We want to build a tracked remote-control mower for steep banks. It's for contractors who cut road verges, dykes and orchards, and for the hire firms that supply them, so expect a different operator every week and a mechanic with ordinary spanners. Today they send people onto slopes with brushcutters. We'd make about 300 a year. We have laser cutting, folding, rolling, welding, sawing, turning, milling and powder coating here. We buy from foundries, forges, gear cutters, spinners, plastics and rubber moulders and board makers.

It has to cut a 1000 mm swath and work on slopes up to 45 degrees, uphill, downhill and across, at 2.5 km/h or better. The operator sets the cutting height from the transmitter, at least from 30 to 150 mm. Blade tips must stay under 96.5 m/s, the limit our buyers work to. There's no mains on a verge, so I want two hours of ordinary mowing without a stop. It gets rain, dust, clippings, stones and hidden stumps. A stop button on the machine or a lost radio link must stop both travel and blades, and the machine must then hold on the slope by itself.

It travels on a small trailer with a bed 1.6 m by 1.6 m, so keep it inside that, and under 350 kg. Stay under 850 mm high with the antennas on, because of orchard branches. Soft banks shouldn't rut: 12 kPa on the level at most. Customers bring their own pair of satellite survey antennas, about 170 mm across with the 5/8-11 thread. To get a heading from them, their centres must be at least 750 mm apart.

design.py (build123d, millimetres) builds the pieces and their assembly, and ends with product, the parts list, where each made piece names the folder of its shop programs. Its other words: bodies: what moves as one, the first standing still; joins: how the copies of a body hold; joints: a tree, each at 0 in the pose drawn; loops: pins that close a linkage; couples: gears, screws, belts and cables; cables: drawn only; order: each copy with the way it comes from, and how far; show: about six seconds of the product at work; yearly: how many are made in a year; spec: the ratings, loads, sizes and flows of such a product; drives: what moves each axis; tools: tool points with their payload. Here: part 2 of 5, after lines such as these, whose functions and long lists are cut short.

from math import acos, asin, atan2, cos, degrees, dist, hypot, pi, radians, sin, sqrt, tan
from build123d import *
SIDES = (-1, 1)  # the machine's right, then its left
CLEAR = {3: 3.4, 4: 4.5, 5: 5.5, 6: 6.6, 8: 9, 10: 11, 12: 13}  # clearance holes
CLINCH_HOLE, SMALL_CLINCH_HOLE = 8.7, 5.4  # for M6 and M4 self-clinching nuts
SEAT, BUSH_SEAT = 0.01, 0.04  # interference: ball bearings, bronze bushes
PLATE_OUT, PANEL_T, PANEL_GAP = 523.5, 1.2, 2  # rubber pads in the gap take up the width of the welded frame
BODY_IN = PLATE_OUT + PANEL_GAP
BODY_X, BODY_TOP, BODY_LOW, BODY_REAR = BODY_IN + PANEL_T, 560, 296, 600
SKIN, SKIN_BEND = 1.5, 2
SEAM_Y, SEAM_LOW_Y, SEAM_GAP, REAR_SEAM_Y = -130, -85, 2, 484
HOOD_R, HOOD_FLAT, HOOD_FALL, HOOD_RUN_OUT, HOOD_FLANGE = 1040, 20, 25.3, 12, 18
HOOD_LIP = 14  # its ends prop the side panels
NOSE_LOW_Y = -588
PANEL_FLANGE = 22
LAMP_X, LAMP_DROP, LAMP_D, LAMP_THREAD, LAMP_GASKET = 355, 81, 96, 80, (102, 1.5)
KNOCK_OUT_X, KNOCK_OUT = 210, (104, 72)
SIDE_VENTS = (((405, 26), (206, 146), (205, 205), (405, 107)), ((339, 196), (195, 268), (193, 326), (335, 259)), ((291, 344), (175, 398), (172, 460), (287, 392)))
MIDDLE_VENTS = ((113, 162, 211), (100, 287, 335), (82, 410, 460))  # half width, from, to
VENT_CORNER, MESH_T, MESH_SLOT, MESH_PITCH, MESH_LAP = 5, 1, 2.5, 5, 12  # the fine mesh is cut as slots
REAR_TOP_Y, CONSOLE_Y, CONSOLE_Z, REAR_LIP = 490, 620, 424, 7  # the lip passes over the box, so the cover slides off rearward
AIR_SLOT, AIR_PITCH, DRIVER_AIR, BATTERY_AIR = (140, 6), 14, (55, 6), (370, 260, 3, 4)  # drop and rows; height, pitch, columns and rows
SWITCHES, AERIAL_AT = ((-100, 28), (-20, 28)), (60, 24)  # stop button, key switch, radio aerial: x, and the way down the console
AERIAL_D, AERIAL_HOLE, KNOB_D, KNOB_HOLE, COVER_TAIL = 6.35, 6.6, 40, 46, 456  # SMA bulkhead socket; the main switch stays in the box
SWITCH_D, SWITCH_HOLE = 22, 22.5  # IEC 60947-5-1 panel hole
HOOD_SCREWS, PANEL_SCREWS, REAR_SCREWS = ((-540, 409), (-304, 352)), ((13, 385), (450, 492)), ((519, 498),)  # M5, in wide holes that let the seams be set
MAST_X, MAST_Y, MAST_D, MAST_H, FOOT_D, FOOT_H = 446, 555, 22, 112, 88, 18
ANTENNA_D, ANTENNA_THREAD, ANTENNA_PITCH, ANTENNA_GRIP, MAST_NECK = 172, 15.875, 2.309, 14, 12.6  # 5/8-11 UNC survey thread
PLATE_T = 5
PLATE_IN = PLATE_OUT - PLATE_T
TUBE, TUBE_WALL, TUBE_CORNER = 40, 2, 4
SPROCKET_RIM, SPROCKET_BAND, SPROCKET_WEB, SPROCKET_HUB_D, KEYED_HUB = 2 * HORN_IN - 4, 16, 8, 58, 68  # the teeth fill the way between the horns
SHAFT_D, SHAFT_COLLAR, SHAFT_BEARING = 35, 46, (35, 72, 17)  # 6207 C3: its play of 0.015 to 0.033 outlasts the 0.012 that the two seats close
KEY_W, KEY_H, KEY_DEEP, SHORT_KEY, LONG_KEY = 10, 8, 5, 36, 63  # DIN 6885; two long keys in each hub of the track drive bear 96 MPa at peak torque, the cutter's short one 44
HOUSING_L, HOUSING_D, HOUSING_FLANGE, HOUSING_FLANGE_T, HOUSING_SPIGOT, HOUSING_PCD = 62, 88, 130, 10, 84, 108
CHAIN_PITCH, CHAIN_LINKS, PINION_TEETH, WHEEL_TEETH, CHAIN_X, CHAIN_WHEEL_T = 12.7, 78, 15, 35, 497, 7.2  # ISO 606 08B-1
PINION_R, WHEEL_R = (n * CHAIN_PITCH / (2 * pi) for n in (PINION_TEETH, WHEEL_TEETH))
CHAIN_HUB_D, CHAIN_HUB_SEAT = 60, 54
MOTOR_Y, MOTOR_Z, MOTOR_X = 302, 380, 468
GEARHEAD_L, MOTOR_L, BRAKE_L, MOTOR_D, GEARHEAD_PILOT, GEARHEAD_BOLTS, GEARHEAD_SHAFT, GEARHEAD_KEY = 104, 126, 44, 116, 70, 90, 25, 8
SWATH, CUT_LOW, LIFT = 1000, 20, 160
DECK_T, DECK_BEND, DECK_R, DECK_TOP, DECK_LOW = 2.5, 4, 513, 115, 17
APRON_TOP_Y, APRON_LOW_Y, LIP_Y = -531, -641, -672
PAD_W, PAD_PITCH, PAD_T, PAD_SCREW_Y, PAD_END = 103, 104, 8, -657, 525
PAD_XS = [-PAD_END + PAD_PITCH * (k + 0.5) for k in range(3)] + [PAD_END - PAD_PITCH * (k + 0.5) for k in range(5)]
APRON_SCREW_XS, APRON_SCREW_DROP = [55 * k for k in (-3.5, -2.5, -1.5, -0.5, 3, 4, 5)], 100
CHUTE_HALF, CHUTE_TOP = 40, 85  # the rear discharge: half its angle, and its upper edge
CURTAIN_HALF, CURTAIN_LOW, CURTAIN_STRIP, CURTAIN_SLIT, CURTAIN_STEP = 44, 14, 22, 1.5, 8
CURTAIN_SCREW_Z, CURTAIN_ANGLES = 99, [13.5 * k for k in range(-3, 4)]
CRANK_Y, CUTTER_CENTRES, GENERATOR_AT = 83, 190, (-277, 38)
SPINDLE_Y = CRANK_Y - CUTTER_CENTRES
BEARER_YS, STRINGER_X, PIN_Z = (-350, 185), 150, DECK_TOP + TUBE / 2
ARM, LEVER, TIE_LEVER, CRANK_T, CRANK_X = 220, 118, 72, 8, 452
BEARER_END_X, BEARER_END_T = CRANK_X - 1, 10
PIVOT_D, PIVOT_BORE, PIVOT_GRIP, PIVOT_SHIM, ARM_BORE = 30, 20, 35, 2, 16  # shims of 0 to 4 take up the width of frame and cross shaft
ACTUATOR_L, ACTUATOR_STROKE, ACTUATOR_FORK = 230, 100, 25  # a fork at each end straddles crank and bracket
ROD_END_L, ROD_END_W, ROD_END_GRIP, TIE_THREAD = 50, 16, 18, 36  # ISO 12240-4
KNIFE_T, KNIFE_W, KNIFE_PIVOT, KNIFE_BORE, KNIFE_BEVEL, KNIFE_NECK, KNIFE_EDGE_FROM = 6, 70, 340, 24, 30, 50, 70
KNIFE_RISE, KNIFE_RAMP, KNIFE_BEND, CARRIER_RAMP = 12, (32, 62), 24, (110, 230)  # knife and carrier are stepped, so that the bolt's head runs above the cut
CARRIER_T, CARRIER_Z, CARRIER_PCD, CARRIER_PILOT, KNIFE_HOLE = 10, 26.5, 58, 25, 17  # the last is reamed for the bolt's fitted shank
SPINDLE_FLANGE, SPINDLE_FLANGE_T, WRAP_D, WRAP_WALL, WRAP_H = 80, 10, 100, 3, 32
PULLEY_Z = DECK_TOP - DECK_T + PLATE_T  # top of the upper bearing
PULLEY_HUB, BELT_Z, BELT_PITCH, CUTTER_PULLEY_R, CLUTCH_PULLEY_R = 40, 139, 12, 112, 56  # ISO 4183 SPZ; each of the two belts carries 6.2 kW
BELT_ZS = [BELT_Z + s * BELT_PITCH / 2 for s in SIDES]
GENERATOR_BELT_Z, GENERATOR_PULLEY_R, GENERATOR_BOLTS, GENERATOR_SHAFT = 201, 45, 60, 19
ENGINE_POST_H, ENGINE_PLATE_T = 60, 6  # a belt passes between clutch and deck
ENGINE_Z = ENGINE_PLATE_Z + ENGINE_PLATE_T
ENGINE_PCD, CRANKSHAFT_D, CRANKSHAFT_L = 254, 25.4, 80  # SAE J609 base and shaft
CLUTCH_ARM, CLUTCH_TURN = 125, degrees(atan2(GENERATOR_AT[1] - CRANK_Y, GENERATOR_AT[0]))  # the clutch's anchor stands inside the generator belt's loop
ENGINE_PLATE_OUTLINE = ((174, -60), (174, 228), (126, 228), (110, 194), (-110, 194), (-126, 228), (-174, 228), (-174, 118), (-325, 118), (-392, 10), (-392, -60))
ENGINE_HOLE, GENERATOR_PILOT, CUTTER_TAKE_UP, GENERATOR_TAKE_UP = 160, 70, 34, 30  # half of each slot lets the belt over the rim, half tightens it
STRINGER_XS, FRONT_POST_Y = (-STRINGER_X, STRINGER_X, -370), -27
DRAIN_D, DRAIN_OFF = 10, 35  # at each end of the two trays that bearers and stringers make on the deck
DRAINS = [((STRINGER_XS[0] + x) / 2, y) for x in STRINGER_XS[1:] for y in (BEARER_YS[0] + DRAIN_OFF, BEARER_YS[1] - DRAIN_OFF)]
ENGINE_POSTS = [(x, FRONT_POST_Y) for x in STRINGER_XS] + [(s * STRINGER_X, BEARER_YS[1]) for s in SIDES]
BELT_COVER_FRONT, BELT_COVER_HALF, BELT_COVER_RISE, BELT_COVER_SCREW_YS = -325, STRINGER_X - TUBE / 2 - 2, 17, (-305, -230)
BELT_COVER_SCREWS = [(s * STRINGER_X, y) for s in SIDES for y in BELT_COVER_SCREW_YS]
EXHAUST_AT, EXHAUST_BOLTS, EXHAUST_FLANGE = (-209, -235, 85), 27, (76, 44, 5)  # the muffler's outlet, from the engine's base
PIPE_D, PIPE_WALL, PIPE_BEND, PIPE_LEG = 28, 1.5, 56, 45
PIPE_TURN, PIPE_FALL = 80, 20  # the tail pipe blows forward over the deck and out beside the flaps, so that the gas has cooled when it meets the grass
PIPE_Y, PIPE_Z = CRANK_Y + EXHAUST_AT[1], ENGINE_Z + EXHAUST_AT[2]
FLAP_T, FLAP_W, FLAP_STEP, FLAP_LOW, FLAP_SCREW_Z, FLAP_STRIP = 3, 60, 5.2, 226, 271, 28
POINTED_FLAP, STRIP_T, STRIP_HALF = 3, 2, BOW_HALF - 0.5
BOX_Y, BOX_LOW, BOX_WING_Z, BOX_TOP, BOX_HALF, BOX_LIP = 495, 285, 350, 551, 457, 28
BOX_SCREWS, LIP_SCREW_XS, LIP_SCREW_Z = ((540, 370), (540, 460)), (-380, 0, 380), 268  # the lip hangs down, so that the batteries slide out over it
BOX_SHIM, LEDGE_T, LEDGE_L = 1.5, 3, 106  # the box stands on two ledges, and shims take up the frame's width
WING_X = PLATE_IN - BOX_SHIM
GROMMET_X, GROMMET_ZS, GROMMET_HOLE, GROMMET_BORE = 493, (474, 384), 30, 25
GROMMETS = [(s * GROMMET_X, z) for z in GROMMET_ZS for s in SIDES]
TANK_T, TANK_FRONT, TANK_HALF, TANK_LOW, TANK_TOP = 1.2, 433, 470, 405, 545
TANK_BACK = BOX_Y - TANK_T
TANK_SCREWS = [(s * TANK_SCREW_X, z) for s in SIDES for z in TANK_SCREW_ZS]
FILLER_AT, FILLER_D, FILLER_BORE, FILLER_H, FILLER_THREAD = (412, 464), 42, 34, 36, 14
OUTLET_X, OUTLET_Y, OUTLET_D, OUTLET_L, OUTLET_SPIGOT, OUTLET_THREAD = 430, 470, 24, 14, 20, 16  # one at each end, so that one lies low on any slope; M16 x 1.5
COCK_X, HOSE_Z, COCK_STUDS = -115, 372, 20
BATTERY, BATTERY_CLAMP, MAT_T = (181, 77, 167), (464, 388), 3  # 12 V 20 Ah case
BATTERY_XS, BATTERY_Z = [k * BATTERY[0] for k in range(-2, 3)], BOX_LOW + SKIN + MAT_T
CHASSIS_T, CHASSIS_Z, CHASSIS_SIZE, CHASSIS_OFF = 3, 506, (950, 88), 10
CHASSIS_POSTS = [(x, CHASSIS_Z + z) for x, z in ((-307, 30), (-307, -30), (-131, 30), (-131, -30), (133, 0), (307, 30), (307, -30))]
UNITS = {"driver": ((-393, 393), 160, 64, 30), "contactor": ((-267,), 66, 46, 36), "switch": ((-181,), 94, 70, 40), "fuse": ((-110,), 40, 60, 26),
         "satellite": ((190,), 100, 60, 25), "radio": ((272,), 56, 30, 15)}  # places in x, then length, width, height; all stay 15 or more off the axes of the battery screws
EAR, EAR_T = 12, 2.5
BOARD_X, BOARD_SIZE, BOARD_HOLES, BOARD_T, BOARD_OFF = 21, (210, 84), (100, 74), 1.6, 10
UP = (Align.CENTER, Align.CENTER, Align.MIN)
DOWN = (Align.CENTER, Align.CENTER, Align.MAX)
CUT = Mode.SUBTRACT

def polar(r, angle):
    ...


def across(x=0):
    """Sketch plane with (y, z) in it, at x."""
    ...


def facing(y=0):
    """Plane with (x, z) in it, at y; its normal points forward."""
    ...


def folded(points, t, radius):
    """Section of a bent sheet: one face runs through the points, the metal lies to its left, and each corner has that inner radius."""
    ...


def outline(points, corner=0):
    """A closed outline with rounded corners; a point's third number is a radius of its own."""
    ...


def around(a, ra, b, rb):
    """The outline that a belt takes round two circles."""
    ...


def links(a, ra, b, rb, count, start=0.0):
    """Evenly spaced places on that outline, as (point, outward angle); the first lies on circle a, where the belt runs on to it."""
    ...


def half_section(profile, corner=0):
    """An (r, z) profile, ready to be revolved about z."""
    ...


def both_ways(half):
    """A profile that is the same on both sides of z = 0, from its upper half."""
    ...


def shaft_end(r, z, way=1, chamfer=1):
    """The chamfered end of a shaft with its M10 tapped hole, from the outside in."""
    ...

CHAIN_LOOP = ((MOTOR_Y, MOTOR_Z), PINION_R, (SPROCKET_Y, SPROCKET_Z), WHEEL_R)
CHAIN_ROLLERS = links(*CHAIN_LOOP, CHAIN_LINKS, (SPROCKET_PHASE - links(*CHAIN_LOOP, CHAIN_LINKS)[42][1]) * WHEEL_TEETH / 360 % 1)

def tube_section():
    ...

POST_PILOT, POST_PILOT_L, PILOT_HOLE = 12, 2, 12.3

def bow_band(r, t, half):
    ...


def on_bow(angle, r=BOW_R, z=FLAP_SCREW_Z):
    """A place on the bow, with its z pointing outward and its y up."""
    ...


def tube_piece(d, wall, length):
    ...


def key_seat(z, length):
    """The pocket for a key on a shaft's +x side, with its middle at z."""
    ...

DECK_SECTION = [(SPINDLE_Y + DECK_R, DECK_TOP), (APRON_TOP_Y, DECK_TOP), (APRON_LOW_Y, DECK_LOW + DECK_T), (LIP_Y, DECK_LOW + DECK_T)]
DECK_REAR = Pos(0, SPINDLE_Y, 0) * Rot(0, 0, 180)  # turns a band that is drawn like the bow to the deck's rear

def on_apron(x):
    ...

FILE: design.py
def make_deck_top():
    with BuildPart() as deck:
        extrude(across() * folded([(SPINDLE_Y, DECK_TOP), *DECK_SECTION[1:]], DECK_T, DECK_BEND), DECK_R, both=True)
        with Locations((0, SPINDLE_Y, DECK_TOP - DECK_T)):
            Cylinder(DECK_R, DECK_T, arc_size=180, align=(Align.CENTER, Align.MIN, Align.MIN))
            Cylinder(HOUSING_SPIGOT / 2 + 0.2, DECK_T, align=UP, mode=CUT)
            with PolarLocations(HOUSING_PCD / 2, 4, 45):
                Cylinder(CLEAR[8] / 2, DECK_T, align=UP, mode=CUT)
        with Locations([(x, y, DECK_TOP) for x, y in DRAINS]):
            Cylinder(DRAIN_D / 2, DECK_T, align=DOWN, mode=CUT)
        with Locations([(x, PAD_SCREW_Y, DECK_LOW) for x in PAD_XS]):
            Cylinder(CLINCH_HOLE / 2, DECK_T, align=UP, mode=CUT)
        with Locations([on_apron(x) for x in APRON_SCREW_XS]):
            Cylinder(CLINCH_HOLE / 2, DECK_T, align=DOWN, mode=CUT)
    return deck.part


def make_deck_wall():
    fall = atan2(DECK_TOP - DECK_LOW - DECK_T, APRON_TOP_Y - APRON_LOW_Y)
    knee = APRON_TOP_Y + DECK_T * tan(fall / 2)
    toe = knee - (DECK_TOP - DECK_T - DECK_LOW - 6) / tan(fall)
    with BuildPart() as wall:
        with BuildSketch(Plane.XY.offset(DECK_LOW)):
            add(around((0, SPINDLE_Y), DECK_R, (0, LIP_Y), DECK_R))
            add(around((0, SPINDLE_Y), DECK_R - DECK_T, (0, LIP_Y), DECK_R - DECK_T), mode=CUT)
        extrude(amount=DECK_TOP - DECK_T - DECK_LOW)
        with BuildSketch(across()):  # the ends follow the apron
            add(outline([(toe, DECK_LOW), (toe, DECK_LOW + 6), (knee - 4 * cos(fall), DECK_TOP - DECK_T - 4 * sin(fall)), (knee + 4, DECK_TOP - DECK_T), (DECK_R, DECK_TOP - DECK_T), (DECK_R, DECK_LOW)]))
        extrude(amount=DECK_R + 1, both=True, mode=Mode.INTERSECT)
        extrude(DECK_REAR * bow_band(DECK_R - 10, 20, CHUTE_HALF), CHUTE_TOP, dir=(0, 0, 1), mode=CUT)
        with Locations([DECK_REAR * on_bow(a, DECK_R, CURTAIN_SCREW_Z) for a in CURTAIN_ANGLES]):
            Cylinder(CLEAR[6] / 2, 4 * DECK_T, mode=CUT)
    return wall.part


def make_curtain():
    """Hangs over the discharge at every cutting height: its fingers let the clippings out, and stop stones."""
    with BuildPart() as curtain:
        extrude(Pos(0, 0, CURTAIN_LOW) * bow_band(DECK_R, FLAP_T, CURTAIN_HALF), CURTAIN_SCREW_Z + CURTAIN_STRIP / 2 - CURTAIN_LOW, dir=(0, 0, 1))
        with Locations([on_bow(a, DECK_R, CURTAIN_SCREW_Z) for a in CURTAIN_ANGLES]):
            Cylinder(CLEAR[6] / 2, 4 * FLAP_T, mode=CUT)
        with Locations([on_bow(a, DECK_R, CHUTE_TOP - 5) for a in range(-CHUTE_HALF, CHUTE_HALF + 1, CURTAIN_STEP)]):
            Box(CURTAIN_SLIT, CHUTE_TOP, 4 * FLAP_T, align=(Align.CENTER, Align.MAX, Align.CENTER), mode=CUT)
    return curtain.part


def make_curtain_strip():
    with BuildPart() as strip:
        extrude(Pos(0, 0, CURTAIN_SCREW_Z) * bow_band(DECK_R + FLAP_T, STRIP_T, CURTAIN_HALF), CURTAIN_STRIP / 2, both=True)
        with Locations([on_bow(a, DECK_R + FLAP_T, CURTAIN_SCREW_Z) for a in CURTAIN_ANGLES]):
            Cylinder(CLEAR[6] / 2, 4 * STRIP_T, mode=CUT)
    return strip.part


BEARER_HALF = BEARER_END_X - BEARER_END_T
STRINGER_YS = (BEARER_YS[0] + TUBE / 2, BEARER_YS[1] - TUBE / 2)
COVER_PILOT = 3.8  # for ST4.8 tapping screws


def bearer(posts):
    with BuildPart() as part:
        extrude(across() * tube_section(), BEARER_HALF, both=True)
        for x in posts:
            with Locations((x, 0)):
                Cylinder(PILOT_HOLE / 2, TUBE, align=UP, mode=CUT)
    return part.part


def make_front_bearer():
    return bearer([])


def make_rear_bearer():
    return bearer([x for x, y in ENGINE_POSTS if y == BEARER_YS[1]])


def make_stringer():
    with BuildPart() as stringer:
        extrude(facing(STRINGER_YS[1]) * tube_section(), STRINGER_YS[1] - STRINGER_YS[0])
        with Locations((0, FRONT_POST_Y)):
            Cylinder(PILOT_HOLE / 2, TUBE, align=UP, mode=CUT)
        with Locations([(0, y) for y in BELT_COVER_SCREW_YS]):
            Cylinder(COVER_PILOT / 2, TUBE, align=UP, mode=CUT)
    return stringer.part


def make_bearer_end():
    with BuildPart() as end:
        with BuildSketch():
            RectangleRounded(TUBE, TUBE, TUBE_CORNER)
            Circle(5, mode=CUT)  # M10
        extrude(amount=BEARER_END_T)
    return end.part


def make_spindle_plate():
    with BuildPart() as plate:
        with BuildSketch():
            RectangleRounded(2 * STRINGER_X - TUBE - 20, 120, 20)
            Circle(HOUSING_SPIGOT / 2 + 0.5, mode=CUT)
            with PolarLocations(HOUSING_PCD / 2, 4, 45):
                Circle(CLEAR[8] / 2, mode=CUT)
        extrude(amount=PLATE_T)
    return plate.part


def make_engine_plate():
    """Slots at the posts tension the cutter belt, those under the generator its own."""
    with BuildPart() as plate:
        with BuildSketch():
            add(outline(ENGINE_PLATE_OUTLINE, 10))
            with Locations((0, CRANK_Y)):
                Circle(ENGINE_HOLE / 2, mode=CUT)
                with PolarLocations(ENGINE_PCD / 2, 4, 45):
                    Circle(CLEAR[10] / 2, mode=CUT)
                with Locations(polar(CLUTCH_ARM, CLUTCH_TURN)):  # M10
                    Circle(5, mode=CUT)
            with Locations(*ENGINE_POSTS):
                SlotCenterToCenter(CUTTER_TAKE_UP, CLEAR[10], rotation=90, mode=CUT)
            with Locations(GENERATOR_AT):
                SlotCenterToCenter(GENERATOR_TAKE_UP, GENERATOR_PILOT, mode=CUT)
                with Locations((0, -GENERATOR_BOLTS), (0, GENERATOR_BOLTS)):
                    SlotCenterToCenter(GENERATOR_TAKE_UP, CLEAR[8], mode=CUT)
        extrude(amount=ENGINE_PLATE_T)
    return plate.part


def make_belt_cover():
    """A hat that slides in from the front once the belts are on."""
    half = [(BELT_COVER_HALF, BELT_COVER_RISE), (BELT_COVER_HALF, 0), (STRINGER_X + 14, 0)]
    rear = ENGINE_PLATE_OUTLINE[0][1]
    with BuildPart() as cover:
        extrude(facing(rear) * folded([*((-x, z) for x, z in half[::-1]), *half], SKIN, SKIN_BEND), rear - BELT_COVER_FRONT, dir=(0, -1, 0))
        with Locations(*BELT_COVER_SCREWS):
            Cylinder(CLEAR[5] / 2, SKIN, align=UP, mode=CUT)
    return cover.part


PIPE_START, PIPE_TOWARD = (EXHAUST_AT[0], PIPE_Y, PIPE_Z), (0, *polar(1, 180 + PIPE_FALL))


def make_tail_pipe():
    reach = PIPE_LEG + PIPE_BEND * tan(radians(PIPE_TURN / 2))
    knee, (out, forth) = Vector(PIPE_START) - Vector(reach, 0, 0), polar(reach, PIPE_TURN)
    with BuildPart() as pipe:
        with BuildLine() as way:
            FilletPolyline(PIPE_START, knee, knee - Vector(out, 0, 0) + Vector(PIPE_TOWARD) * forth, radius=PIPE_BEND)
        with BuildSketch(Plane(PIPE_START, z_dir=(-1, 0, 0))):
            Circle(PIPE_D / 2)
            Circle(PIPE_D / 2 - PIPE_WALL, mode=CUT)
        sweep(path=way.wire())
    return pipe.part


def make_pipe_flange():
    with BuildPart() as flange:
        with BuildSketch():
            SlotOverall(*EXHAUST_FLANGE[:2])
            Circle(PIPE_D / 2 + 0.2, mode=CUT)
            with Locations([(s * EXHAUST_BOLTS, 0) for s in SIDES]):
                Circle(CLEAR[8] / 2, mode=CUT)
        extrude(amount=EXHAUST_FLANGE[2])
    return flange.part


SPINDLE_SEAT = DECK_TOP - DECK_T - HOUSING_L
SPINDLE_KEY = PULLEY_Z + PULLEY_HUB / 2 - 0.5
CARRIER_TOP = CARRIER_Z + CARRIER_T


def make_spindle():
    r, flange, pilot, top = (SHAFT_D + SEAT) / 2, SPINDLE_FLANGE / 2, CARRIER_PILOT / 2 - 0.025, CARRIER_TOP + SPINDLE_FLANGE_T
    with BuildPart() as spindle:
        revolve(half_section([(0, CARRIER_Z + 1), (pilot - 1, CARRIER_Z + 1), (pilot, CARRIER_Z + 2), (pilot, CARRIER_TOP), (flange, CARRIER_TOP), (flange, top), (SHAFT_COLLAR / 2, top),
                              (SHAFT_COLLAR / 2, SPINDLE_SEAT), (r, SPINDLE_SEAT), *shaft_end(r, PULLEY_Z + PULLEY_HUB - 1)]), Axis.Z)
        add(key_seat(SPINDLE_KEY, SHORT_KEY), mode=CUT)
        with Locations((0, 0, CARRIER_TOP)), PolarLocations(CARRIER_PCD / 2, 4, 45):
            Cylinder(5, SPINDLE_FLANGE_T, align=UP, mode=CUT)
    return spindle.part


def make_carrier():
    half = [(CARRIER_RAMP[0], 0), (CARRIER_RAMP[1], KNIFE_RISE), (KNIFE_PIVOT + KNIFE_NECK, KNIFE_RISE)]
    with BuildPart() as carrier:
        extrude(facing() * folded([*((-x, z) for x, z in half[::-1]), *half], CARRIER_T, 2 * CARRIER_T), WRAP_D, both=True)
        with BuildSketch():
            add([around((0, 0), 36, (s * KNIFE_PIVOT, 0), 26) for s in SIDES])
            Circle(WRAP_D / 2 + 7)
            Circle(CARRIER_PILOT / 2, mode=CUT)
            with PolarLocations(CARRIER_PCD / 2, 4, 45):
                Circle(CLEAR[10] / 2, mode=CUT)
            with PolarLocations(KNIFE_PIVOT, 2):
                Circle(KNIFE_HOLE / 2, mode=CUT)
        extrude(amount=2 * (KNIFE_RISE + CARRIER_T), both=True, mode=Mode.INTERSECT)
    return carrier.part


def make_wrap_ring():
    return tube_piece(WRAP_D, WRAP_WALL, WRAP_H)


KNIFE_TIP = sqrt((SWATH / 2) ** 2 - (KNIFE_W / 2) ** 2) - KNIFE_PIVOT


def knife_blank():
    with BuildPart() as blank:
        extrude(facing() * folded([(-KNIFE_NECK, KNIFE_RISE), (KNIFE_RAMP[0], KNIFE_RISE), (KNIFE_RAMP[1], 0), (KNIFE_TIP + 1, 0)], KNIFE_T, KNIFE_BEND), KNIFE_W, both=True)
        with BuildSketch():
            Circle(KNIFE_NECK / 2)
            add(outline(both_ways([(0, KNIFE_NECK / 2), (KNIFE_EDGE_FROM, KNIFE_NECK / 2, 6), (KNIFE_EDGE_FROM + 12, KNIFE_W / 2), (KNIFE_TIP, KNIFE_W / 2)])))
            Circle(KNIFE_BORE / 2 + 0.2, mode=CUT)
        extrude(amount=2 * (KNIFE_RISE + KNIFE_T), both=True, mode=Mode.INTERSECT)
    return blank.part


KNIFE_LAND = 0.4


def make_knife():
    """Swings back on impact; its leading edge is bevelled."""
    with BuildPart() as knife:
        add(knife_blank())
        with BuildSketch(across(KNIFE_EDGE_FROM)):
            add(outline([(-KNIFE_W / 2, KNIFE_LAND), (-KNIFE_W / 2, KNIFE_T), ((KNIFE_T - KNIFE_LAND) / tan(radians(KNIFE_BEVEL)) - KNIFE_W / 2, KNIFE_T)]))
        extrude(amount=KNIFE_TIP, mode=CUT)
    return knife.part


# a pad's section: y from its screw, z from the top of the deck's lip
PAD_NOSE, PAD_DROP, PAD_RIM = -40, -10, 18
PAD_STEP = LIP_Y - PAD_SCREW_Y - 1


def make_pad():
    with BuildPart() as pad:
        with BuildSketch(across()):
            add(outline([(14, 0), (14, PAD_T), (PAD_STEP - 5, PAD_T), (PAD_STEP - 7, PAD_DROP + 7), (PAD_NOSE + 8, PAD_DROP + 7), (PAD_NOSE + 7, PAD_RIM), (PAD_NOSE + 1, PAD_RIM),
                         (PAD_NOSE, PAD_DROP), (PAD_STEP - 1, PAD_DROP), (PAD_STEP, 0)]))
        extrude(amount=PAD_W / 2, both=True)
        for x in (-PAD_PITCH / 4, PAD_PITCH / 4):  # ribs on the nose
            with BuildSketch(across(x)):
                add(outline([(PAD_NOSE + 3, PAD_DROP), (PAD_NOSE + 3, PAD_RIM - 3), (PAD_NOSE - 3, PAD_RIM - 5), (PAD_NOSE - 7, PAD_DROP)]))
            extrude(amount=16, both=True)
        with Locations([(s * (PAD_W / 2 - 2.5), (PAD_NOSE + PAD_STEP) / 2 + 1, PAD_DROP + 5) for s in SIDES]):  # end webs
            Box(5, 16, PAD_T - PAD_DROP - 5, align=UP)
        Cylinder(CLEAR[6] / 2, PAD_T, align=UP, mode=CUT)
    return pad.part


PAD_STRIP_T = 3


def make_pad_strip():
    with BuildPart() as strip:
        with BuildSketch():
            RectangleRounded(2 * DECK_R, 22, 3)
            with Locations([(x, 0) for x in PAD_XS]):
                Circle(CLEAR[6] / 2, mode=CUT)
        extrude(amount=PAD_STRIP_T)
    return strip.part


# ================================================================ Body

HOOD_REACH = HOOD_R * tan(radians(HOOD_FALL / 2))
HOOD_KNEE = (SEAM_Y - HOOD_FLAT - HOOD_REACH, BODY_TOP)
NOSE_TOP = tuple(a + b for a, b in zip(HOOD_KNEE, polar(HOOD_REACH + HOOD_RUN_OUT, 180 + HOOD_FALL)))
NOSE_LOW = (NOSE_LOW_Y, BODY_LOW)


def on_hood(s):
    """The plane that touches the hood at s from its rear edge; its y points rearward."""
    fall = (s - HOOD_FLAT) / HOOD_R
    return Plane((0, SEAM_Y - HOOD_FLAT - HOOD_R * sin(fall), BODY_TOP - HOOD_R * (1 - cos(fall))), (1, 0, 0), (0, -sin(fall), cos(fall)))


def on_slope(top, low, x, drop, out):
    """A place on the face from top to low, both (y, z); its z points out of the body."""
    down = (Vector(0, *low) - Vector(0, *top)).normalized()
    return Plane(Vector(x, *top) + down * drop, (-out, 0, 0), Vector(0, -down.Z, down.Y) * out).location


def on_nose(x):
    return on_slope(NOSE_TOP, NOSE_LOW, x, LAMP_DROP, -1)


def on_console(x, drop):
    return on_slope((BODY_REAR, BODY_TOP), (CONSOLE_Y, CONSOLE_Z), x, drop, 1)


def vents(side):
    """The three vents of one group: -1 right, 0 middle, 1 left."""
    return [[(side * x, s) for x, s in vent] for vent in SIDE_VENTS] if side else [[(-w, a), (w, a), (w, b), (-w, b)] for w, a, b in MIDDLE_VENTS]


def laid_on_hood(points, corner=0):
    """The touching plane at the middle of an (x, s) outline, and the outline in it."""
    middle = (min(s for x, s in points) + max(s for x, s in points)) / 2
    return on_hood(middle), outline([(x, middle - s) for x, s in points], corner)


def knock_out(more):
    return Face(Wire.make_ellipse(KNOCK_OUT[0] / 2 + more, KNOCK_OUT[1] / 2 + more))


def make_hood():
    with BuildPart() as hood:
        section = folded([(SEAM_Y + HOOD_LIP, BODY_TOP - HOOD_FLANGE), (SEAM_Y, BODY_TOP - HOOD_FLANGE), (SEAM_Y, BODY_TOP), HOOD_KNEE, NOSE_TOP, NOSE_LOW], PANEL_T, (SKIN_BEND, SKIN_BEND, HOOD_R - PANEL_T, SKIN_BEND))
        extrude(across() * section, BODY_IN, both=True)
        for side in (-1, 0, 1):
            for vent in vents(side):
                plane, face = laid_on_hood(vent, VENT_CORNER)
                extrude(plane * face, 10, both=True, mode=CUT)
        with Locations([on_nose(s * LAMP_X) for s in SIDES]):
            Cylinder(LAMP_THREAD / 2 + 0.3, 4 * PANEL_T, mode=CUT)
        with BuildSketch(*[Plane(on_nose(s * KNOCK_OUT_X)) for s in SIDES]):  # scored places for a second pair of lamps
            SlotOverall(KNOCK_OUT[0] + 0.3, KNOCK_OUT[1] + 0.3)
            SlotOverall(KNOCK_OUT[0] - 0.3, KNOCK_OUT[1] - 0.3, mode=CUT)
        extrude(amount=-0.3, mode=CUT)
    return hood.part


def mesh_span(side):
    """Where a mesh begins and ends: across, then along the hood."""
    xs, ways = zip(*(p for vent in vents(side) for p in vent))
    return min(xs) - MESH_LAP, max(xs) + MESH_LAP, max(min(ways) - MESH_LAP, HOOD_FLAT + 1), max(ways) + MESH_LAP


def mesh(side):
    """A finely slotted sheet, rolled to lie under three vents."""
    right, left, start, end = mesh_span(side)
    rim = lambda s, depth: on_hood(s).offset(-depth).origin
    arcs = [[rim(s, depth) for s in (start, (start + end) / 2, end)] for depth in (PANEL_T, PANEL_T + MESH_T)]
    section = Face(Wire([*(Edge.make_three_point_arc(*arc) for arc in arcs), *(Edge.make_line(arcs[0][k], arcs[1][k]) for k in (0, 2))]))
    with BuildPart() as part:
        extrude(Pos(right, 0, 0) * section, left - right, dir=(1, 0, 0))
        if side:  # the outer front corner follows the vents
            plane, corner = laid_on_hood([(right - 1, 125), (right + 112, end + 1), (right - 1, end + 1)])
            extrude(plane * corner, 40, both=True, mode=CUT)
        slots = []
        for vent in vents(side):
            (x0, a0), (x1, a1), (x2, b1), (x3, b0) = vent
            count = int((min(abs(x1 - x0), abs(x2 - x3)) - 6) / MESH_PITCH)
            for k in range(count + 1):
                x = (x0 + x1 + x2 + x3) / 4 + (k - count / 2) * MESH_PITCH
                a, b = a0 + (a1 - a0) * (x - x0) / (x1 - x0) + 2, b0 + (b1 - b0) * (x - x3) / (x2 - x3) - 2
                plane, face = laid_on_hood([(x - MESH_SLOT / 2, a), (x + MESH_SLOT / 2, a), (x + MESH_SLOT / 2, b), (x - MESH_SLOT / 2, b)])
                slots.append(Solid.extrude(plane * face, plane.z_dir * -6))
        add(slots, mode=CUT)
    return part.part


def make_middle_mesh():
    return mesh(0)


def make_right_mesh():
    return mesh(-1)


def make_left_mesh():
    with BuildPart() as part:
        add(mirror(make_right_mesh(), Plane.YZ, mode=Mode.PRIVATE))
    return part.part


def make_hood_cheek():
    with BuildPart() as cheek:
        with BuildSketch(across()) as face:
            add(outline([(SEAM_Y, BODY_TOP), HOOD_KNEE, NOSE_TOP, NOSE_LOW, (SEAM_LOW_Y, BODY_LOW)]))
            fillet(face.vertices().sort_by_distance((*HOOD_KNEE, 0))[0], HOOD_R)
            fillet([face.vertices().sort_by_distance((*p, 0))[0] for p in (NOSE_TOP, NOSE_LOW)], 3)
            with Locations(*HOOD_SCREWS):
                Circle(CLEAR[6] / 2, mode=CUT)
        extrude(amount=PANEL_T / 2, both=True)
    return cheek.part


def make_left_panel():
    front, rear = SEAM_Y + SEAM_GAP, REAR_SEAM_Y - 1
    with BuildPart() as panel:
        extrude(facing(rear) * folded([(BODY_X, BODY_LOW), (BODY_X, BODY_TOP), (BODY_X - PANEL_FLANGE, BODY_TOP)], PANEL_T, 4), rear - front, dir=(0, -1, 0))
        with BuildSketch(across(BODY_IN)):
            slant = (SEAM_LOW_Y - SEAM_Y) / (BODY_TOP - BODY_LOW)
            add(outline([(front, BODY_TOP - 8), (front, BODY_LOW), (SEAM_LOW_Y + SEAM_GAP, BODY_LOW), (front + 8 * slant, BODY_TOP - 8)]))
            with Locations(*PANEL_SCREWS):
                Circle(CLEAR[6] / 2)
        extrude(amount=PANEL_T, mode=CUT)
    return panel.part


def make_right_panel():
    with BuildPart() as panel:
        add(mirror(make_left_panel(), Plane.YZ, mode=Mode.PRIVATE))
    return panel.part


def make_rear_cover():
    with BuildPart() as cover:
        section = folded([(BODY_REAR, BOX_LOW - BOX_LIP), (BODY_REAR, CONSOLE_Z), (CONSOLE_Y, CONSOLE_Z), (BODY_REAR, BODY_TOP), (REAR_TOP_Y, BODY_TOP), (REAR_TOP_Y, BODY_TOP - REAR_LIP)], PANEL_T, SKIN_BEND)
        extrude(across() * section, BODY_IN, both=True)
        with Locations([on_console(*place) for place in SWITCHES]):
            Cylinder(SWITCH_HOLE / 2, 4 * PANEL_T, mode=CUT)
        with Locations(on_console(*AERIAL_AT)):
            Cylinder(AERIAL_HOLE / 2, 4 * PANEL_T, mode=CUT)
        with Locations(on_console(*UNITS["switch"][0], BODY_TOP - CHASSIS_Z)):
            Cylinder(KNOB_HOLE / 2, 4 * PANEL_T, mode=CUT)
        with BuildSketch(Plane(on_console(0, DRIVER_AIR[0]))), Locations([(x, 0) for x in UNITS["driver"][0]]), GridLocations(0, AIR_PITCH, 1, DRIVER_AIR[1]):  # air for the motor drivers; the highest slots vent the batteries
            SlotOverall(*AIR_SLOT)
        extrude(amount=-PANEL_T, mode=CUT)
        with BuildSketch(facing(BODY_REAR)):
            with Locations([(x, LIP_SCREW_Z) for x in LIP_SCREW_XS]):
                Circle(CLEAR[6] / 2)
            with Locations([(s * BODY_IN, BOX_LOW - BOX_LIP) for s in SIDES]):  # clears chain guards and side plates
                RectangleRounded(2 * (BODY_IN - COVER_TAIL), 2 * (BODY_LOW - BOX_LOW + BOX_LIP), 5)
            with Locations((0, BATTERY_AIR[0])), GridLocations(BATTERY_AIR[1], AIR_PITCH, *BATTERY_AIR[2:]):  # air for the batteries
                SlotOverall(*AIR_SLOT)
        extrude(amount=PANEL_T, mode=CUT)
    return cover.part


def make_rear_cheek():
    with BuildPart() as cheek:
        with BuildSketch(across()):
            add(outline([(REAR_SEAM_Y, BODY_LOW), (BODY_REAR, BODY_LOW), (BODY_REAR, CONSOLE_Z), (CONSOLE_Y, CONSOLE_Z), (BODY_REAR, BODY_TOP), (REAR_SEAM_Y, BODY_TOP)], 2))
            with Locations(*REAR_SCREWS):
                Circle(CLEAR[6] / 2, mode=CUT)
        extrude(amount=PANEL_T / 2, both=True)
    return cheek.part


# ================================================================ Rear box, tank and masts

BOX_REAR = BODY_REAR - PANEL_T
CHASSIS_POST_D, BOARD_POST_D = 7.1, 4.2  # shanks of M5 and M3 self-clinching standoffs


def make_rear_box():
    """Holds batteries and electronics, and carries the tank on its wall."""
    with BuildPart() as box:
        wings = folded([(-WING_X, BOX_Y + 60), (-WING_X, BOX_Y), (WING_X, BOX_Y), (WING_X, BOX_Y + 60)], SKIN, SKIN_BEND)
        extrude(Pos(0, 0, BOX_WING_Z) * wings, BOX_TOP - BOX_WING_Z, dir=(0, 0, 1))
        floor = folded([(BOX_Y, BOX_WING_Z), (BOX_Y, BOX_LOW), (BOX_REAR - SKIN, BOX_LOW), (BOX_REAR - SKIN, BOX_LOW - BOX_LIP)], SKIN, SKIN_BEND)
        extrude(across() * floor, BOX_HALF - 8, both=True)
        ends = folded([(-BOX_HALF, BOX_WING_Z - 6), (-BOX_HALF, BOX_LOW), (BOX_HALF, BOX_LOW), (BOX_HALF, BOX_WING_Z - 6)], SKIN, SKIN_BEND)
        extrude(facing(BOX_REAR - 6) * ends, BOX_REAR - BOX_Y - 12, dir=(0, -1, 0))
        with BuildSketch(facing(BOX_Y)):
            with Locations(*GROMMETS):
                Circle(GROMMET_HOLE / 2)
            with Locations(*TANK_SCREWS, *((s * BATTERY_CLAMP[0], BATTERY_CLAMP[1]) for s in SIDES)):
                Circle(CLINCH_HOLE / 2)
            with Locations(*CHASSIS_POSTS):
                Circle(CHASSIS_POST_D / 2)
            with Locations([(COCK_X, HOSE_Z + s * COCK_STUDS) for s in SIDES]):  # M6 self-clinching studs
                Circle(3)
        extrude(amount=-SKIN, mode=CUT)
        with BuildSketch(facing(BOX_REAR)), Locations([(x, LIP_SCREW_Z) for x in LIP_SCREW_XS]):
            Circle(CLINCH_HOLE / 2)
        extrude(amount=SKIN, mode=CUT)
        with BuildSketch(across()):
            with Locations(*BOX_SCREWS):
                Circle(CLEAR[6] / 2)
            with Locations(*REAR_SCREWS):  # clears the tips of the cover's screws
                Circle(4)
        extrude(amount=PLATE_IN, both=True, mode=CUT)
    return box.part


CLAMP_Y = BOX_Y + SKIN + BATTERY[1]


def make_battery_clamp():
    """Holds the batteries against the wall; in its slots it is pushed down until a tab lies on each."""
    top, low = BATTERY_Z + BATTERY[2], BATTERY_CLAMP[1] - 16
    with BuildPart() as clamp:
        extrude(across() * folded([(CLAMP_Y, top - 20), (CLAMP_Y, low), (CLAMP_Y + 20, low), (CLAMP_Y + 20, low - 15)], SKIN, SKIN_BEND), BATTERY_CLAMP[0] + 12, both=True)
        for x in BATTERY_XS:
            extrude(across(x) * folded([(CLAMP_Y - 24, top), (CLAMP_Y, top), (CLAMP_Y, top - 20)], SKIN, SKIN_BEND), 45, both=True)
        with BuildSketch(facing(CLAMP_Y)), Locations([(s * BATTERY_CLAMP[0], BATTERY_CLAMP[1]) for s in SIDES]):
            SlotCenterToCenter(4, CLEAR[6], rotation=90)
        extrude(amount=-SKIN, mode=CUT)
    return clamp.part


CLAMP_SPACER = (10, 1.5, BATTERY[1])


def make_clamp_spacer():
    return tube_piece(*CLAMP_SPACER)


def make_battery_mat():
    with BuildPart() as mat:
        with BuildSketch():
            RectangleRounded(len(BATTERY_XS) * BATTERY[0] - 6, BATTERY[1] - 6, 3)
        extrude(amount=MAT_T)
    return mat.part


def unit_screws(name):
    """Where a bought box's two ears are screwed down, along x."""
    places, length = UNITS[name][:2]
    return [x + s * (length - EAR) / 2 for x in places for s in SIDES]


UNIT_SCREWS = [x for name in UNITS for x in unit_screws(name)]
BOARD_POSTS = [(BOARD_X + s * BOARD_HOLES[0], t * BOARD_HOLES[1] / 2) for s in (-1, 0, 1) for t in SIDES]


def make_electronics_plate():
    with BuildPart() as plate:
        with BuildSketch(facing()):
            RectangleRounded(*CHASSIS_SIZE, 5)
            with Locations([(x, z - CHASSIS_Z) for x, z in CHASSIS_POSTS]):
                Circle(CLEAR[5] / 2, mode=CUT)
            with Locations([(x, 0) for x in UNIT_SCREWS]):
                Circle(SMALL_CLINCH_HOLE / 2, mode=CUT)
            with Locations(*BOARD_POSTS):
                Circle(BOARD_POST_D / 2, mode=CUT)
        extrude(amount=CHASSIS_T)
    return plate.part


def make_control_board():
    with BuildPart() as board:
        with BuildSketch():
            Rectangle(*BOARD_SIZE)
            with GridLocations(*BOARD_HOLES, 3, 2):
                Circle(1.6, mode=CUT)
        extrude(amount=BOARD_T)
    return board.part


def make_tank_shell():
    with BuildPart() as shell:
        extrude(across() * folded([(TANK_BACK, TANK_TOP), (TANK_FRONT, TANK_TOP), (TANK_FRONT, TANK_LOW), (TANK_BACK, TANK_LOW)], TANK_T, SKIN_BEND), TANK_HALF, both=True)
        with Locations((*FILLER_AT, TANK_TOP)):
            Cylinder(FILLER_D / 2 - 0.8, 4 * TANK_T, mode=CUT)
        with Locations([(s * OUTLET_X, OUTLET_Y, TANK_LOW) for s in SIDES]):
            Cylinder(OUTLET_SPIGOT / 2 + 0.2, 4 * TANK_T, mode=CUT)
    return shell.part


def make_tank_end():
    with BuildPart() as end:
        with BuildSketch(across()) as face:
            add(outline([(TANK_FRONT, TANK_LOW), (TANK_BACK, TANK_LOW), (TANK_BACK, TANK_TOP), (TANK_FRONT, TANK_TOP)]))
            fillet(face.vertices().group_by(Axis.X)[0], SKIN_BEND + TANK_T)
        extrude(amount=TANK_T / 2, both=True)
    return end.part

def make_tank_back():
    with BuildPart() as back:
        with BuildSketch(facing(BOX_Y)):
            with Locations((0, (TANK_LOW + TANK_TOP) / 2 - 2)):
                Rectangle(2 * TANK_HALF + 10, TANK_TOP - TANK_LOW + 4)
            with Locations([(x * (1 - 10 / abs(x)), z) for x, z in TANK_SCREWS]):
                SlotOverall(46, 26)
            with Locations(*TANK_SCREWS):
                Circle(CLEAR[6] / 2, mode=CUT)
        extrude(amount=TANK_T)
    return back.part


def make_filler_neck():
    """M42 x 2 for the cap, with a relief below the thread."""
    r, relief = FILLER_D / 2, FILLER_H - FILLER_THREAD
    with BuildPart() as neck:
        revolve(half_section([(FILLER_BORE / 2, -2), (r - 1, -2), (r - 1, 0), (r, 0), (r, relief - 4), (r - 1.5, relief - 4), (r - 1.5, relief), (r, relief), (r, FILLER_H - 1.5), (r - 1.5, FILLER_H), (FILLER_BORE / 2, FILLER_H)]), Axis.Z)
    return neck.part


def make_tank_outlet():
    """Boss for a pick-up."""
    bore, spigot, r = OUTLET_THREAD / 2, OUTLET_SPIGOT / 2, OUTLET_D / 2
    with BuildPart() as outlet:
        revolve(half_section([(bore, -1.5), (spigot, -1.5), (spigot, 0), (r, 0), (r, OUTLET_L), (bore, OUTLET_L)]), Axis.Z)
    return outlet.part


def make_mast():
    r, thread, top = MAST_D / 2, ANTENNA_THREAD / 2, MAST_H + ANTENNA_GRIP + 4
    with BuildPart() as mast:
        revolve(half_section([*shaft_end(r, 0, -1, 0.5)[::-1], (r, MAST_H), (MAST_NECK / 2, MAST_H), (MAST_NECK / 2, MAST_H + 4), (thread, MAST_H + 4), (thread, top - 1.6), (thread - 1.6, top), (0, top)]), Axis.Z)
    return mast.part


# ================================================================ Bought parts, to their outer sizes

HEADS = {"ISO4017": {6: (10, 4), 8: (13, 5.3), 10: (16, 6.4)}, "ISO7380": {5: (9.5, 2.75), 6: (10.5, 3.3), 10: (17.5, 5.5)}, "ISO4762": {5: (8.5, 5), 6: (10, 6), 10: (16, 10)},
         "ISO7045": {3: (5.6, 2.4), 4: (8, 3.1), 5: (9.5, 3.7)}, "TAPPING": {4.8: (9.5, 3.7)}}
SCREWS = {"Beam screw": ("ISO4762", 10, 110), "Stay screw": ("ISO4017", 10, 20), "Axle screw": ("ISO7380", 10, 25), "Plate screw": ("ISO7380", 6, 16), "Idler screw": ("ISO7380", 10, 20),
          "End bolt": ("ISO4017", 10, 20), "Cover bolt": ("ISO4017", 10, 60), "Flange bolt": ("ISO4017", 8, 25), "Deck bolt": ("ISO4017", 8, 30), "Pipe bolt": ("ISO4017", 8, 16),
          "Slot bolt": ("ISO4017", 8, 20), "Jack screw": ("ISO4017", 8, 30), "Belt jack screw": ("ISO4017", 8, 50), "Tank screw": ("ISO7380", 6, 8), "Box screw": ("ISO4762", 6, 10),
          "Guard screw": ("ISO7380", 6, 12), "Engine bolt": ("ISO4017", 10, 25), "Pad screw": ("ISO7380", 6, 20), "Apron screw": ("ISO7380", 6, 8),
          "Flap screw": ("ISO7380", 6, 16), "Panel screw": ("ISO7380", 5, 10), "Clamp screw": ("ISO4762", 6, 90), "Chassis screw": ("ISO7045", 5, 10),
          "Unit screw": ("ISO7045", 4, 8), "Board screw": ("ISO7045", 3, 8), "Terminal screw": ("ISO7045", 5, 8), "Fuse screw": ("ISO7045", 5, 16),
          "Tapping screw": ("TAPPING", 4.8, 9.5)}
NUTS = {"Tension nut": ("ISO4032", 12, 18, 10.8), "Lock nut": ("ISO4035", 12, 18, 6), "Tie nut": ("ISO4035", 10, 16, 5), "Jack nut": ("ISO4035", 8, 13, 4),
        "Knife nut": ("ISO7040", 16, 24, 14.8, 4.8), "Pin nut": ("ISO7040", 10, 16, 8.4, 3), "Flange nut": ("ISO7040", 8, 13, 6.8, 2.4),
        **{name: ("ISO7040", 6, 10, 5.2, 1.8) for name in ("Plate nut", "Flap nut", "Cock nut")}}  # thread, flats, height, nylon collar
WASHER_8, BOX_WASHER, COCK_STUD_L = 1.6, 1.6, 12  # thicknesses of ISO 7089 M8 and ISO 7093 M6


def make_screw(kind, d, length):
    size, height = HEADS[kind][d]
    with BuildPart() as screw:
        Cylinder(d / 2, length, align=DOWN)
        if kind == "ISO4017":
            add(prism(size, height))
        else:
            top = size / 2 - 0.6 if kind == "ISO4762" else size / 3.3
            revolve(half_section([(0, 0), (size / 2, 0), (size / 2, height * (0.9 if kind == "ISO4762" else 0.3)), (top, height), (0, height)]), Axis.Z)
            add(Pos(0, 0, height * 0.4) * prism(d * 0.6, height), mode=CUT)
    return screw.part


def prism(flats, height):
    return Solid.extrude(outline([polar(flats / sqrt(3), 60 * k) for k in range(6)]), (0, 0, height))


def make_nut(d, flats, height, collar=0):
    with BuildPart() as nut:
        add(prism(flats, height))
        if collar:
            Cylinder(flats / 2 - 0.6, height + collar, align=UP)
        Cylinder(d / 2, height + collar, align=UP, mode=CUT)
    return nut.part


def revolved(profile, corner=0):
    with BuildPart() as part:
        revolve(half_section(profile, corner), Axis.Z)
    return part.part


def ring(bore, outside, z0, z1):
    return revolved([(bore / 2, z0), (outside / 2, z0), (outside / 2, z1), (bore / 2, z1)])


def make_bearing_rings(bore, outside, width):
    race = bore + 0.32 * (outside - bore)
    return ring(bore, race, 0, width), ring(race + 0.1, outside, 0, width)


def make_clinch_nut(d, hole, body, height):
    return revolved([(d / 2, -0.9), (hole / 2, -0.9), (hole / 2, 0), (body / 2, 0), (body / 2, height), (d / 2, height)])


SHOULDER_SCREWS = {"Pivot screw": (16, PIVOT_GRIP, 12, 18, 24, 11), "Deck pin": (12, 10, 10, 16, 18, 9), "Tie pin": (12, ROD_END_W, 10, 16, 18, 9),
                   "Actuator pin": (12, ACTUATOR_FORK, 10, 16, 18, 9), "Clutch bolt": (12, 40, 10, 16, 18, 9)}  # shoulder, its length, thread, its length, head, its height


def make_shoulder_screw(d, grip, thread, length, head, height):
    """The shoulder seats on z = 0."""
    r = d / 2 - 0.025
    with BuildPart() as screw:
        revolve(half_section([(0, -length), (thread / 2, -length), (thread / 2, 0), (r, 0), (r, grip), (head / 2, grip), (head / 2, grip + height), (0, grip + height)]), Axis.Z)
        add(Pos(0, 0, grip + height - 4) * prism(d / 2, 4), mode=CUT)
    return screw.part


KNIFE_THREAD, KNIFE_BOLT_L, KNIFE_HEAD = 16, 32, (40, 8)


def make_knife_bolt():
    """The journal seats on z = 0; the shank is fitted to the carrier's hole as by DIN 609, so no thread is in shear."""
    shank, journal, grip, (head, height) = KNIFE_HOLE / 2 - 0.015, KNIFE_BORE / 2 - 0.025, CARRIER_Z - CUT_LOW, KNIFE_HEAD
    with BuildPart() as bolt:
        revolve(half_section([(0, -KNIFE_BOLT_L), (KNIFE_THREAD / 2, -KNIFE_BOLT_L), (KNIFE_THREAD / 2, 1 - CARRIER_T), (shank, 1.5 - CARRIER_T), (shank, 0), (journal, 0), (journal, grip), (head / 2, grip),
                              (head / 2, grip + height - 3), (head / 2 - 5, grip + height), (0, grip + height)]), Axis.Z)
        add(Pos(0, 0, grip + height - 6) * prism(10, 6), mode=CUT)
    return bolt.part


def make_pivot_bush():
    """Short, with 0.15 of play on its screw, so that it bears a welded shaft that is half a degree out of line."""
    return revolved([(8.05, -2), (13.5, -2), (13.5, 0), ((PIVOT_BORE + BUSH_SEAT) / 2, 0), ((PIVOT_BORE + BUSH_SEAT) / 2, 14), (8.05, 14)])


def make_box_shim():
    """Slotted, so that it slides in behind a screw."""
    with BuildPart() as shim:
        with BuildSketch():
            Rectangle(30, 24)
            with Locations((-10, 0)):
                SlotCenterToCenter(20, 7, mode=CUT)
        extrude(amount=BOX_SHIM)
    return shim.part


def make_key(length):
    with BuildPart() as key:
        add(key_seat(0, length))
    return key.part


def keyed_bore(d, z0, z1, key):
    with BuildPart() as bore:
        with Locations((0, 0, z0)):
            Cylinder(d / 2 + 0.02, z1 - z0, align=UP)
            Box(d / 2 + 3.3, key + 0.04, z1 - z0, align=(Align.MIN, Align.CENTER, Align.MIN))
    return bore.part


def keyed_shaft(profile, d, z0, z1, key):
    """A bought unit's shaft with the key that it comes with."""
    with BuildPart() as shaft:
        revolve(half_section(profile), Axis.Z)
        with Locations((d / 2 - 2, 0, z0)):
            Box(5, key, z1 - z0, align=(Align.MIN, Align.CENTER, Align.MIN))
    return shaft.part


def toothed(teeth, r):
    """z = 0 is the middle of the teeth."""
    with BuildPart() as wheel:
        with BuildSketch():
            Circle(r + 2.6)
            with PolarLocations(r, teeth):
                Circle(4.5, mode=CUT)
                add(outline([(-1.5, -4.2), (6, -7.4), (6, 7.4), (-1.5, 4.2)]), mode=CUT)
        extrude(amount=CHAIN_WHEEL_T / 2, both=True)
    return wheel.part


def make_chain_wheel():
    with BuildPart() as wheel:
        add(toothed(WHEEL_TEETH, WHEEL_R))
        Cylinder(CHAIN_HUB_SEAT / 2, CHAIN_WHEEL_T, mode=CUT)
    return wheel.part


PINION_HUB_D, PINION_HUB = 45, (CHAIN_WHEEL_T / 2 - 28, CHAIN_WHEEL_T / 2)


def make_chain_pinion():
    with BuildPart() as pinion:
        add([toothed(PINION_TEETH, PINION_R), ring(GEARHEAD_SHAFT, PINION_HUB_D, *PINION_HUB)])
        add(keyed_bore(GEARHEAD_SHAFT, *PINION_HUB, GEARHEAD_KEY), mode=CUT)
    return pinion.part


def make_chain():
    a, ra, b, rb = CHAIN_LOOP
    with BuildPart() as chain:
        for s in SIDES:
            extrude(across(s * 6.2) * (around(a, ra + 5.9, b, rb + 5.9) - around(a, ra - 5.9, b, rb - 5.9)), 2.3, both=True)
        with BuildSketch(across()), Locations([point for point, angle in CHAIN_ROLLERS]):
            Circle(4.25)
        extrude(amount=4, both=True)
    return chain.part


# the gear motor's z points outboard, from the gearhead's face
GEARHEAD_FLANGE = 14
MOTOR_GLAND = (0, MOTOR_D / 2 + 16, -GEARHEAD_L - MOTOR_L + 36)


def make_gearhead():
    with BuildPart() as head:
        with BuildSketch():
            RectangleRounded(MOTOR_D - 2, MOTOR_D - 2, 12)
            with GridLocations(GEARHEAD_BOLTS, GEARHEAD_BOLTS, 2, 2):
                Circle(4, mode=CUT)
        extrude(amount=-GEARHEAD_FLANGE)
        revolve(half_section([(0, -GEARHEAD_L), (MOTOR_D / 2, -GEARHEAD_L), (MOTOR_D / 2, 16 - GEARHEAD_L), (53, 20 - GEARHEAD_L), (53, 0), (GEARHEAD_PILOT / 2, 0), (GEARHEAD_PILOT / 2, 3), (0, 3)]), Axis.Z)
        with Locations((0, 0, 3)):
            Cylinder(17.55, 63, align=DOWN, mode=CUT)
    return head.part


def make_gearhead_shaft():
    seat, end = (CHAIN_X - MOTOR_X + z for z in PINION_HUB)
    return keyed_shaft([(0, -59.9), (17.5, -59.9), (17.5, seat), (GEARHEAD_SHAFT / 2, seat), *shaft_end(GEARHEAD_SHAFT / 2, end - 1)], GEARHEAD_SHAFT, seat + 1, end - 3, GEARHEAD_KEY)


def make_drive_motor():
    """z = 0 is the face toward the gearhead; the cable gland is on +x."""
    with BuildPart() as motor:
        with BuildSketch():
            Circle(MOTOR_D / 2 - 5)
            with PolarLocations(MOTOR_D / 2 - 4, 20, 9):
                Rectangle(8, 5)
        extrude(amount=-MOTOR_L)
        for z in (0, 12 - MOTOR_L):
            with Locations((0, 0, z)):
                Cylinder(MOTOR_D / 2 + 1, 12, align=DOWN)
        with Locations(Plane((MOTOR_D / 2 - 8, 0, MOTOR_GLAND[2] + GEARHEAD_L), z_dir=(1, 0, 0))):
            Box(44, 44, 12, align=UP)
            Cylinder(10, 24, align=UP)
    return motor.part


def make_motor_brake():
    r = MOTOR_D / 2 - 2
    with BuildPart() as brake:
        Cylinder(r, BRAKE_L, align=DOWN)
        fillet(brake.edges().sort_by(Axis.Z)[0], 22)
    return brake.part


GEAR_CASE, ROD_FORK = (22, 62), 30  # along the actuator, from its pins


def fork(reach):
    """A slotted end for a 12 mm pin along x; it reaches so far along y."""
    with BuildPart() as end:
        with BuildSketch(across()):
            Circle(12)
            with Locations((reach / 2, 0)):
                Rectangle(abs(reach), 24)
            Circle(6.02, mode=CUT)
        extrude(amount=ACTUATOR_FORK / 2, both=True)
        Box(CRANK_T + 1.5, 2 * (abs(reach) - 4), 24, mode=CUT)
    return end.part


def make_actuator():
    """The tail's pin is the origin; the rod leaves toward -y."""
    back, front = GEAR_CASE
    with BuildPart() as case:
        add(fork(-back))
        with BuildSketch(facing(-back)), Locations((0, 20.5)):
            SlotCenterToCenter(41, 38, rotation=90)
        extrude(amount=front - back)
        with Locations(facing(-front)):
            Cylinder(17, ACTUATOR_L - front - ROD_FORK - 4, align=UP)
            Cylinder(10.05, ACTUATOR_L, align=UP, mode=CUT)
            with Locations((0, 41)):
                Cylinder(18.5, 95, align=UP)
    return case.part


def make_actuator_rod():
    with BuildPart() as rod:
        add(fork(ROD_FORK))
        with Locations(facing(ROD_FORK)):
            Cylinder(10, ACTUATOR_L - GEAR_CASE[1] - ROD_FORK, align=DOWN)
    return rod.part


def make_rod_end():
    """The eye lies along x, the shank along z."""
    width = ROD_END_W - 0.5
    with BuildPart() as end:
        revolve(half_section([(0, 8), (6, 8), (7.5, 28), (9.5, 30), (9.5, ROD_END_L), (6, ROD_END_L), (6, ROD_END_L - 24), (0, ROD_END_L - 24)]), Axis.Z)
        with Locations(across()):
            Cylinder(16, 12)
            Cylinder(8, width)
            Cylinder(6.02, width, mode=CUT)
    return end.part


XPZ_BELT, A_BELT = (4.85, 2, 8), (6.5, 3, 8)  # ISO 4184: half width, height above the datum line, depth
FLANK = tan(radians(19))


def vee_rim(r, belt, zs):
    """A pulley's rim with a groove at each z, from below to above."""
    half, above, depth = belt
    floor, rim = half - (depth + 3) * FLANK, r + above
    grooves = [point for z in zs for point in ((rim, z - half), (rim - depth - 3, z - floor), (rim - depth - 3, z + floor), (rim, z + half))]
    return [(rim, zs[0] - half - 3), *grooves, (rim, zs[-1] + half + 3)]


def make_belt(a, ra, b, rb, belt, z):
    half, above, depth = belt
    (point, angle), low = links(a, ra, b, rb, 1)[0], half - depth * FLANK
    section = Plane((*point, z), (*polar(1, angle), 0), (*polar(1, angle - 90), 0)) * outline([(above, -half), (above, half), (above - depth, low), (above - depth, -low)])
    with BuildPart() as band:
        sweep(section, Pos(0, 0, z) * around(a, ra, b, rb).outer_wire())
    return band.part


def make_cutter_pulley():
    top, web, nose, hub, rim = PULLEY_Z + PULLEY_HUB, BELT_Z - 2, SHAFT_COLLAR / 2, SPROCKET_HUB_D / 2, CUTTER_PULLEY_R - 13
    grooves = vee_rim(CUTTER_PULLEY_R, XPZ_BELT, BELT_ZS)
    with BuildPart() as pulley:
        revolve(half_section([(0, PULLEY_Z), (nose, PULLEY_Z), (nose, PULLEY_Z + 7), (hub, PULLEY_Z + 7), (hub + 1, web), (rim - 1, web), (rim, grooves[0][1]), *grooves,
                              (rim, grooves[-1][1]), (rim - 1, web + 6), (hub + 1, web + 6), (hub, top), (0, top)]), Axis.Z)
        add(keyed_bore(SHAFT_D, PULLEY_Z, top, KEY_W), mode=CUT)
        with Locations((0, 0, BELT_Z)), PolarLocations(66, 6):
            Cylinder(26, 20, mode=CUT)
    return pulley.part


SMALL_PULLEY = (GENERATOR_BELT_Z - 10, GENERATOR_BELT_Z + 10)


def make_small_pulley(bore, key):
    low, high = SMALL_PULLEY
    with BuildPart() as pulley:
        revolve(half_section([(0, low), (24, low), *vee_rim(GENERATOR_PULLEY_R, A_BELT, [GENERATOR_BELT_Z]), (24, high), (0, high)]), Axis.Z)
        add(keyed_bore(bore, low, high, key), mode=CUT)
    return pulley.part


CRANK_END = ENGINE_Z - CRANKSHAFT_L
CLUTCH_GAP, CLUTCH_TOP, CLUTCH_ARM_Z, CLUTCH_SLOT = 166, SMALL_PULLEY[0] - 2, 180, 15
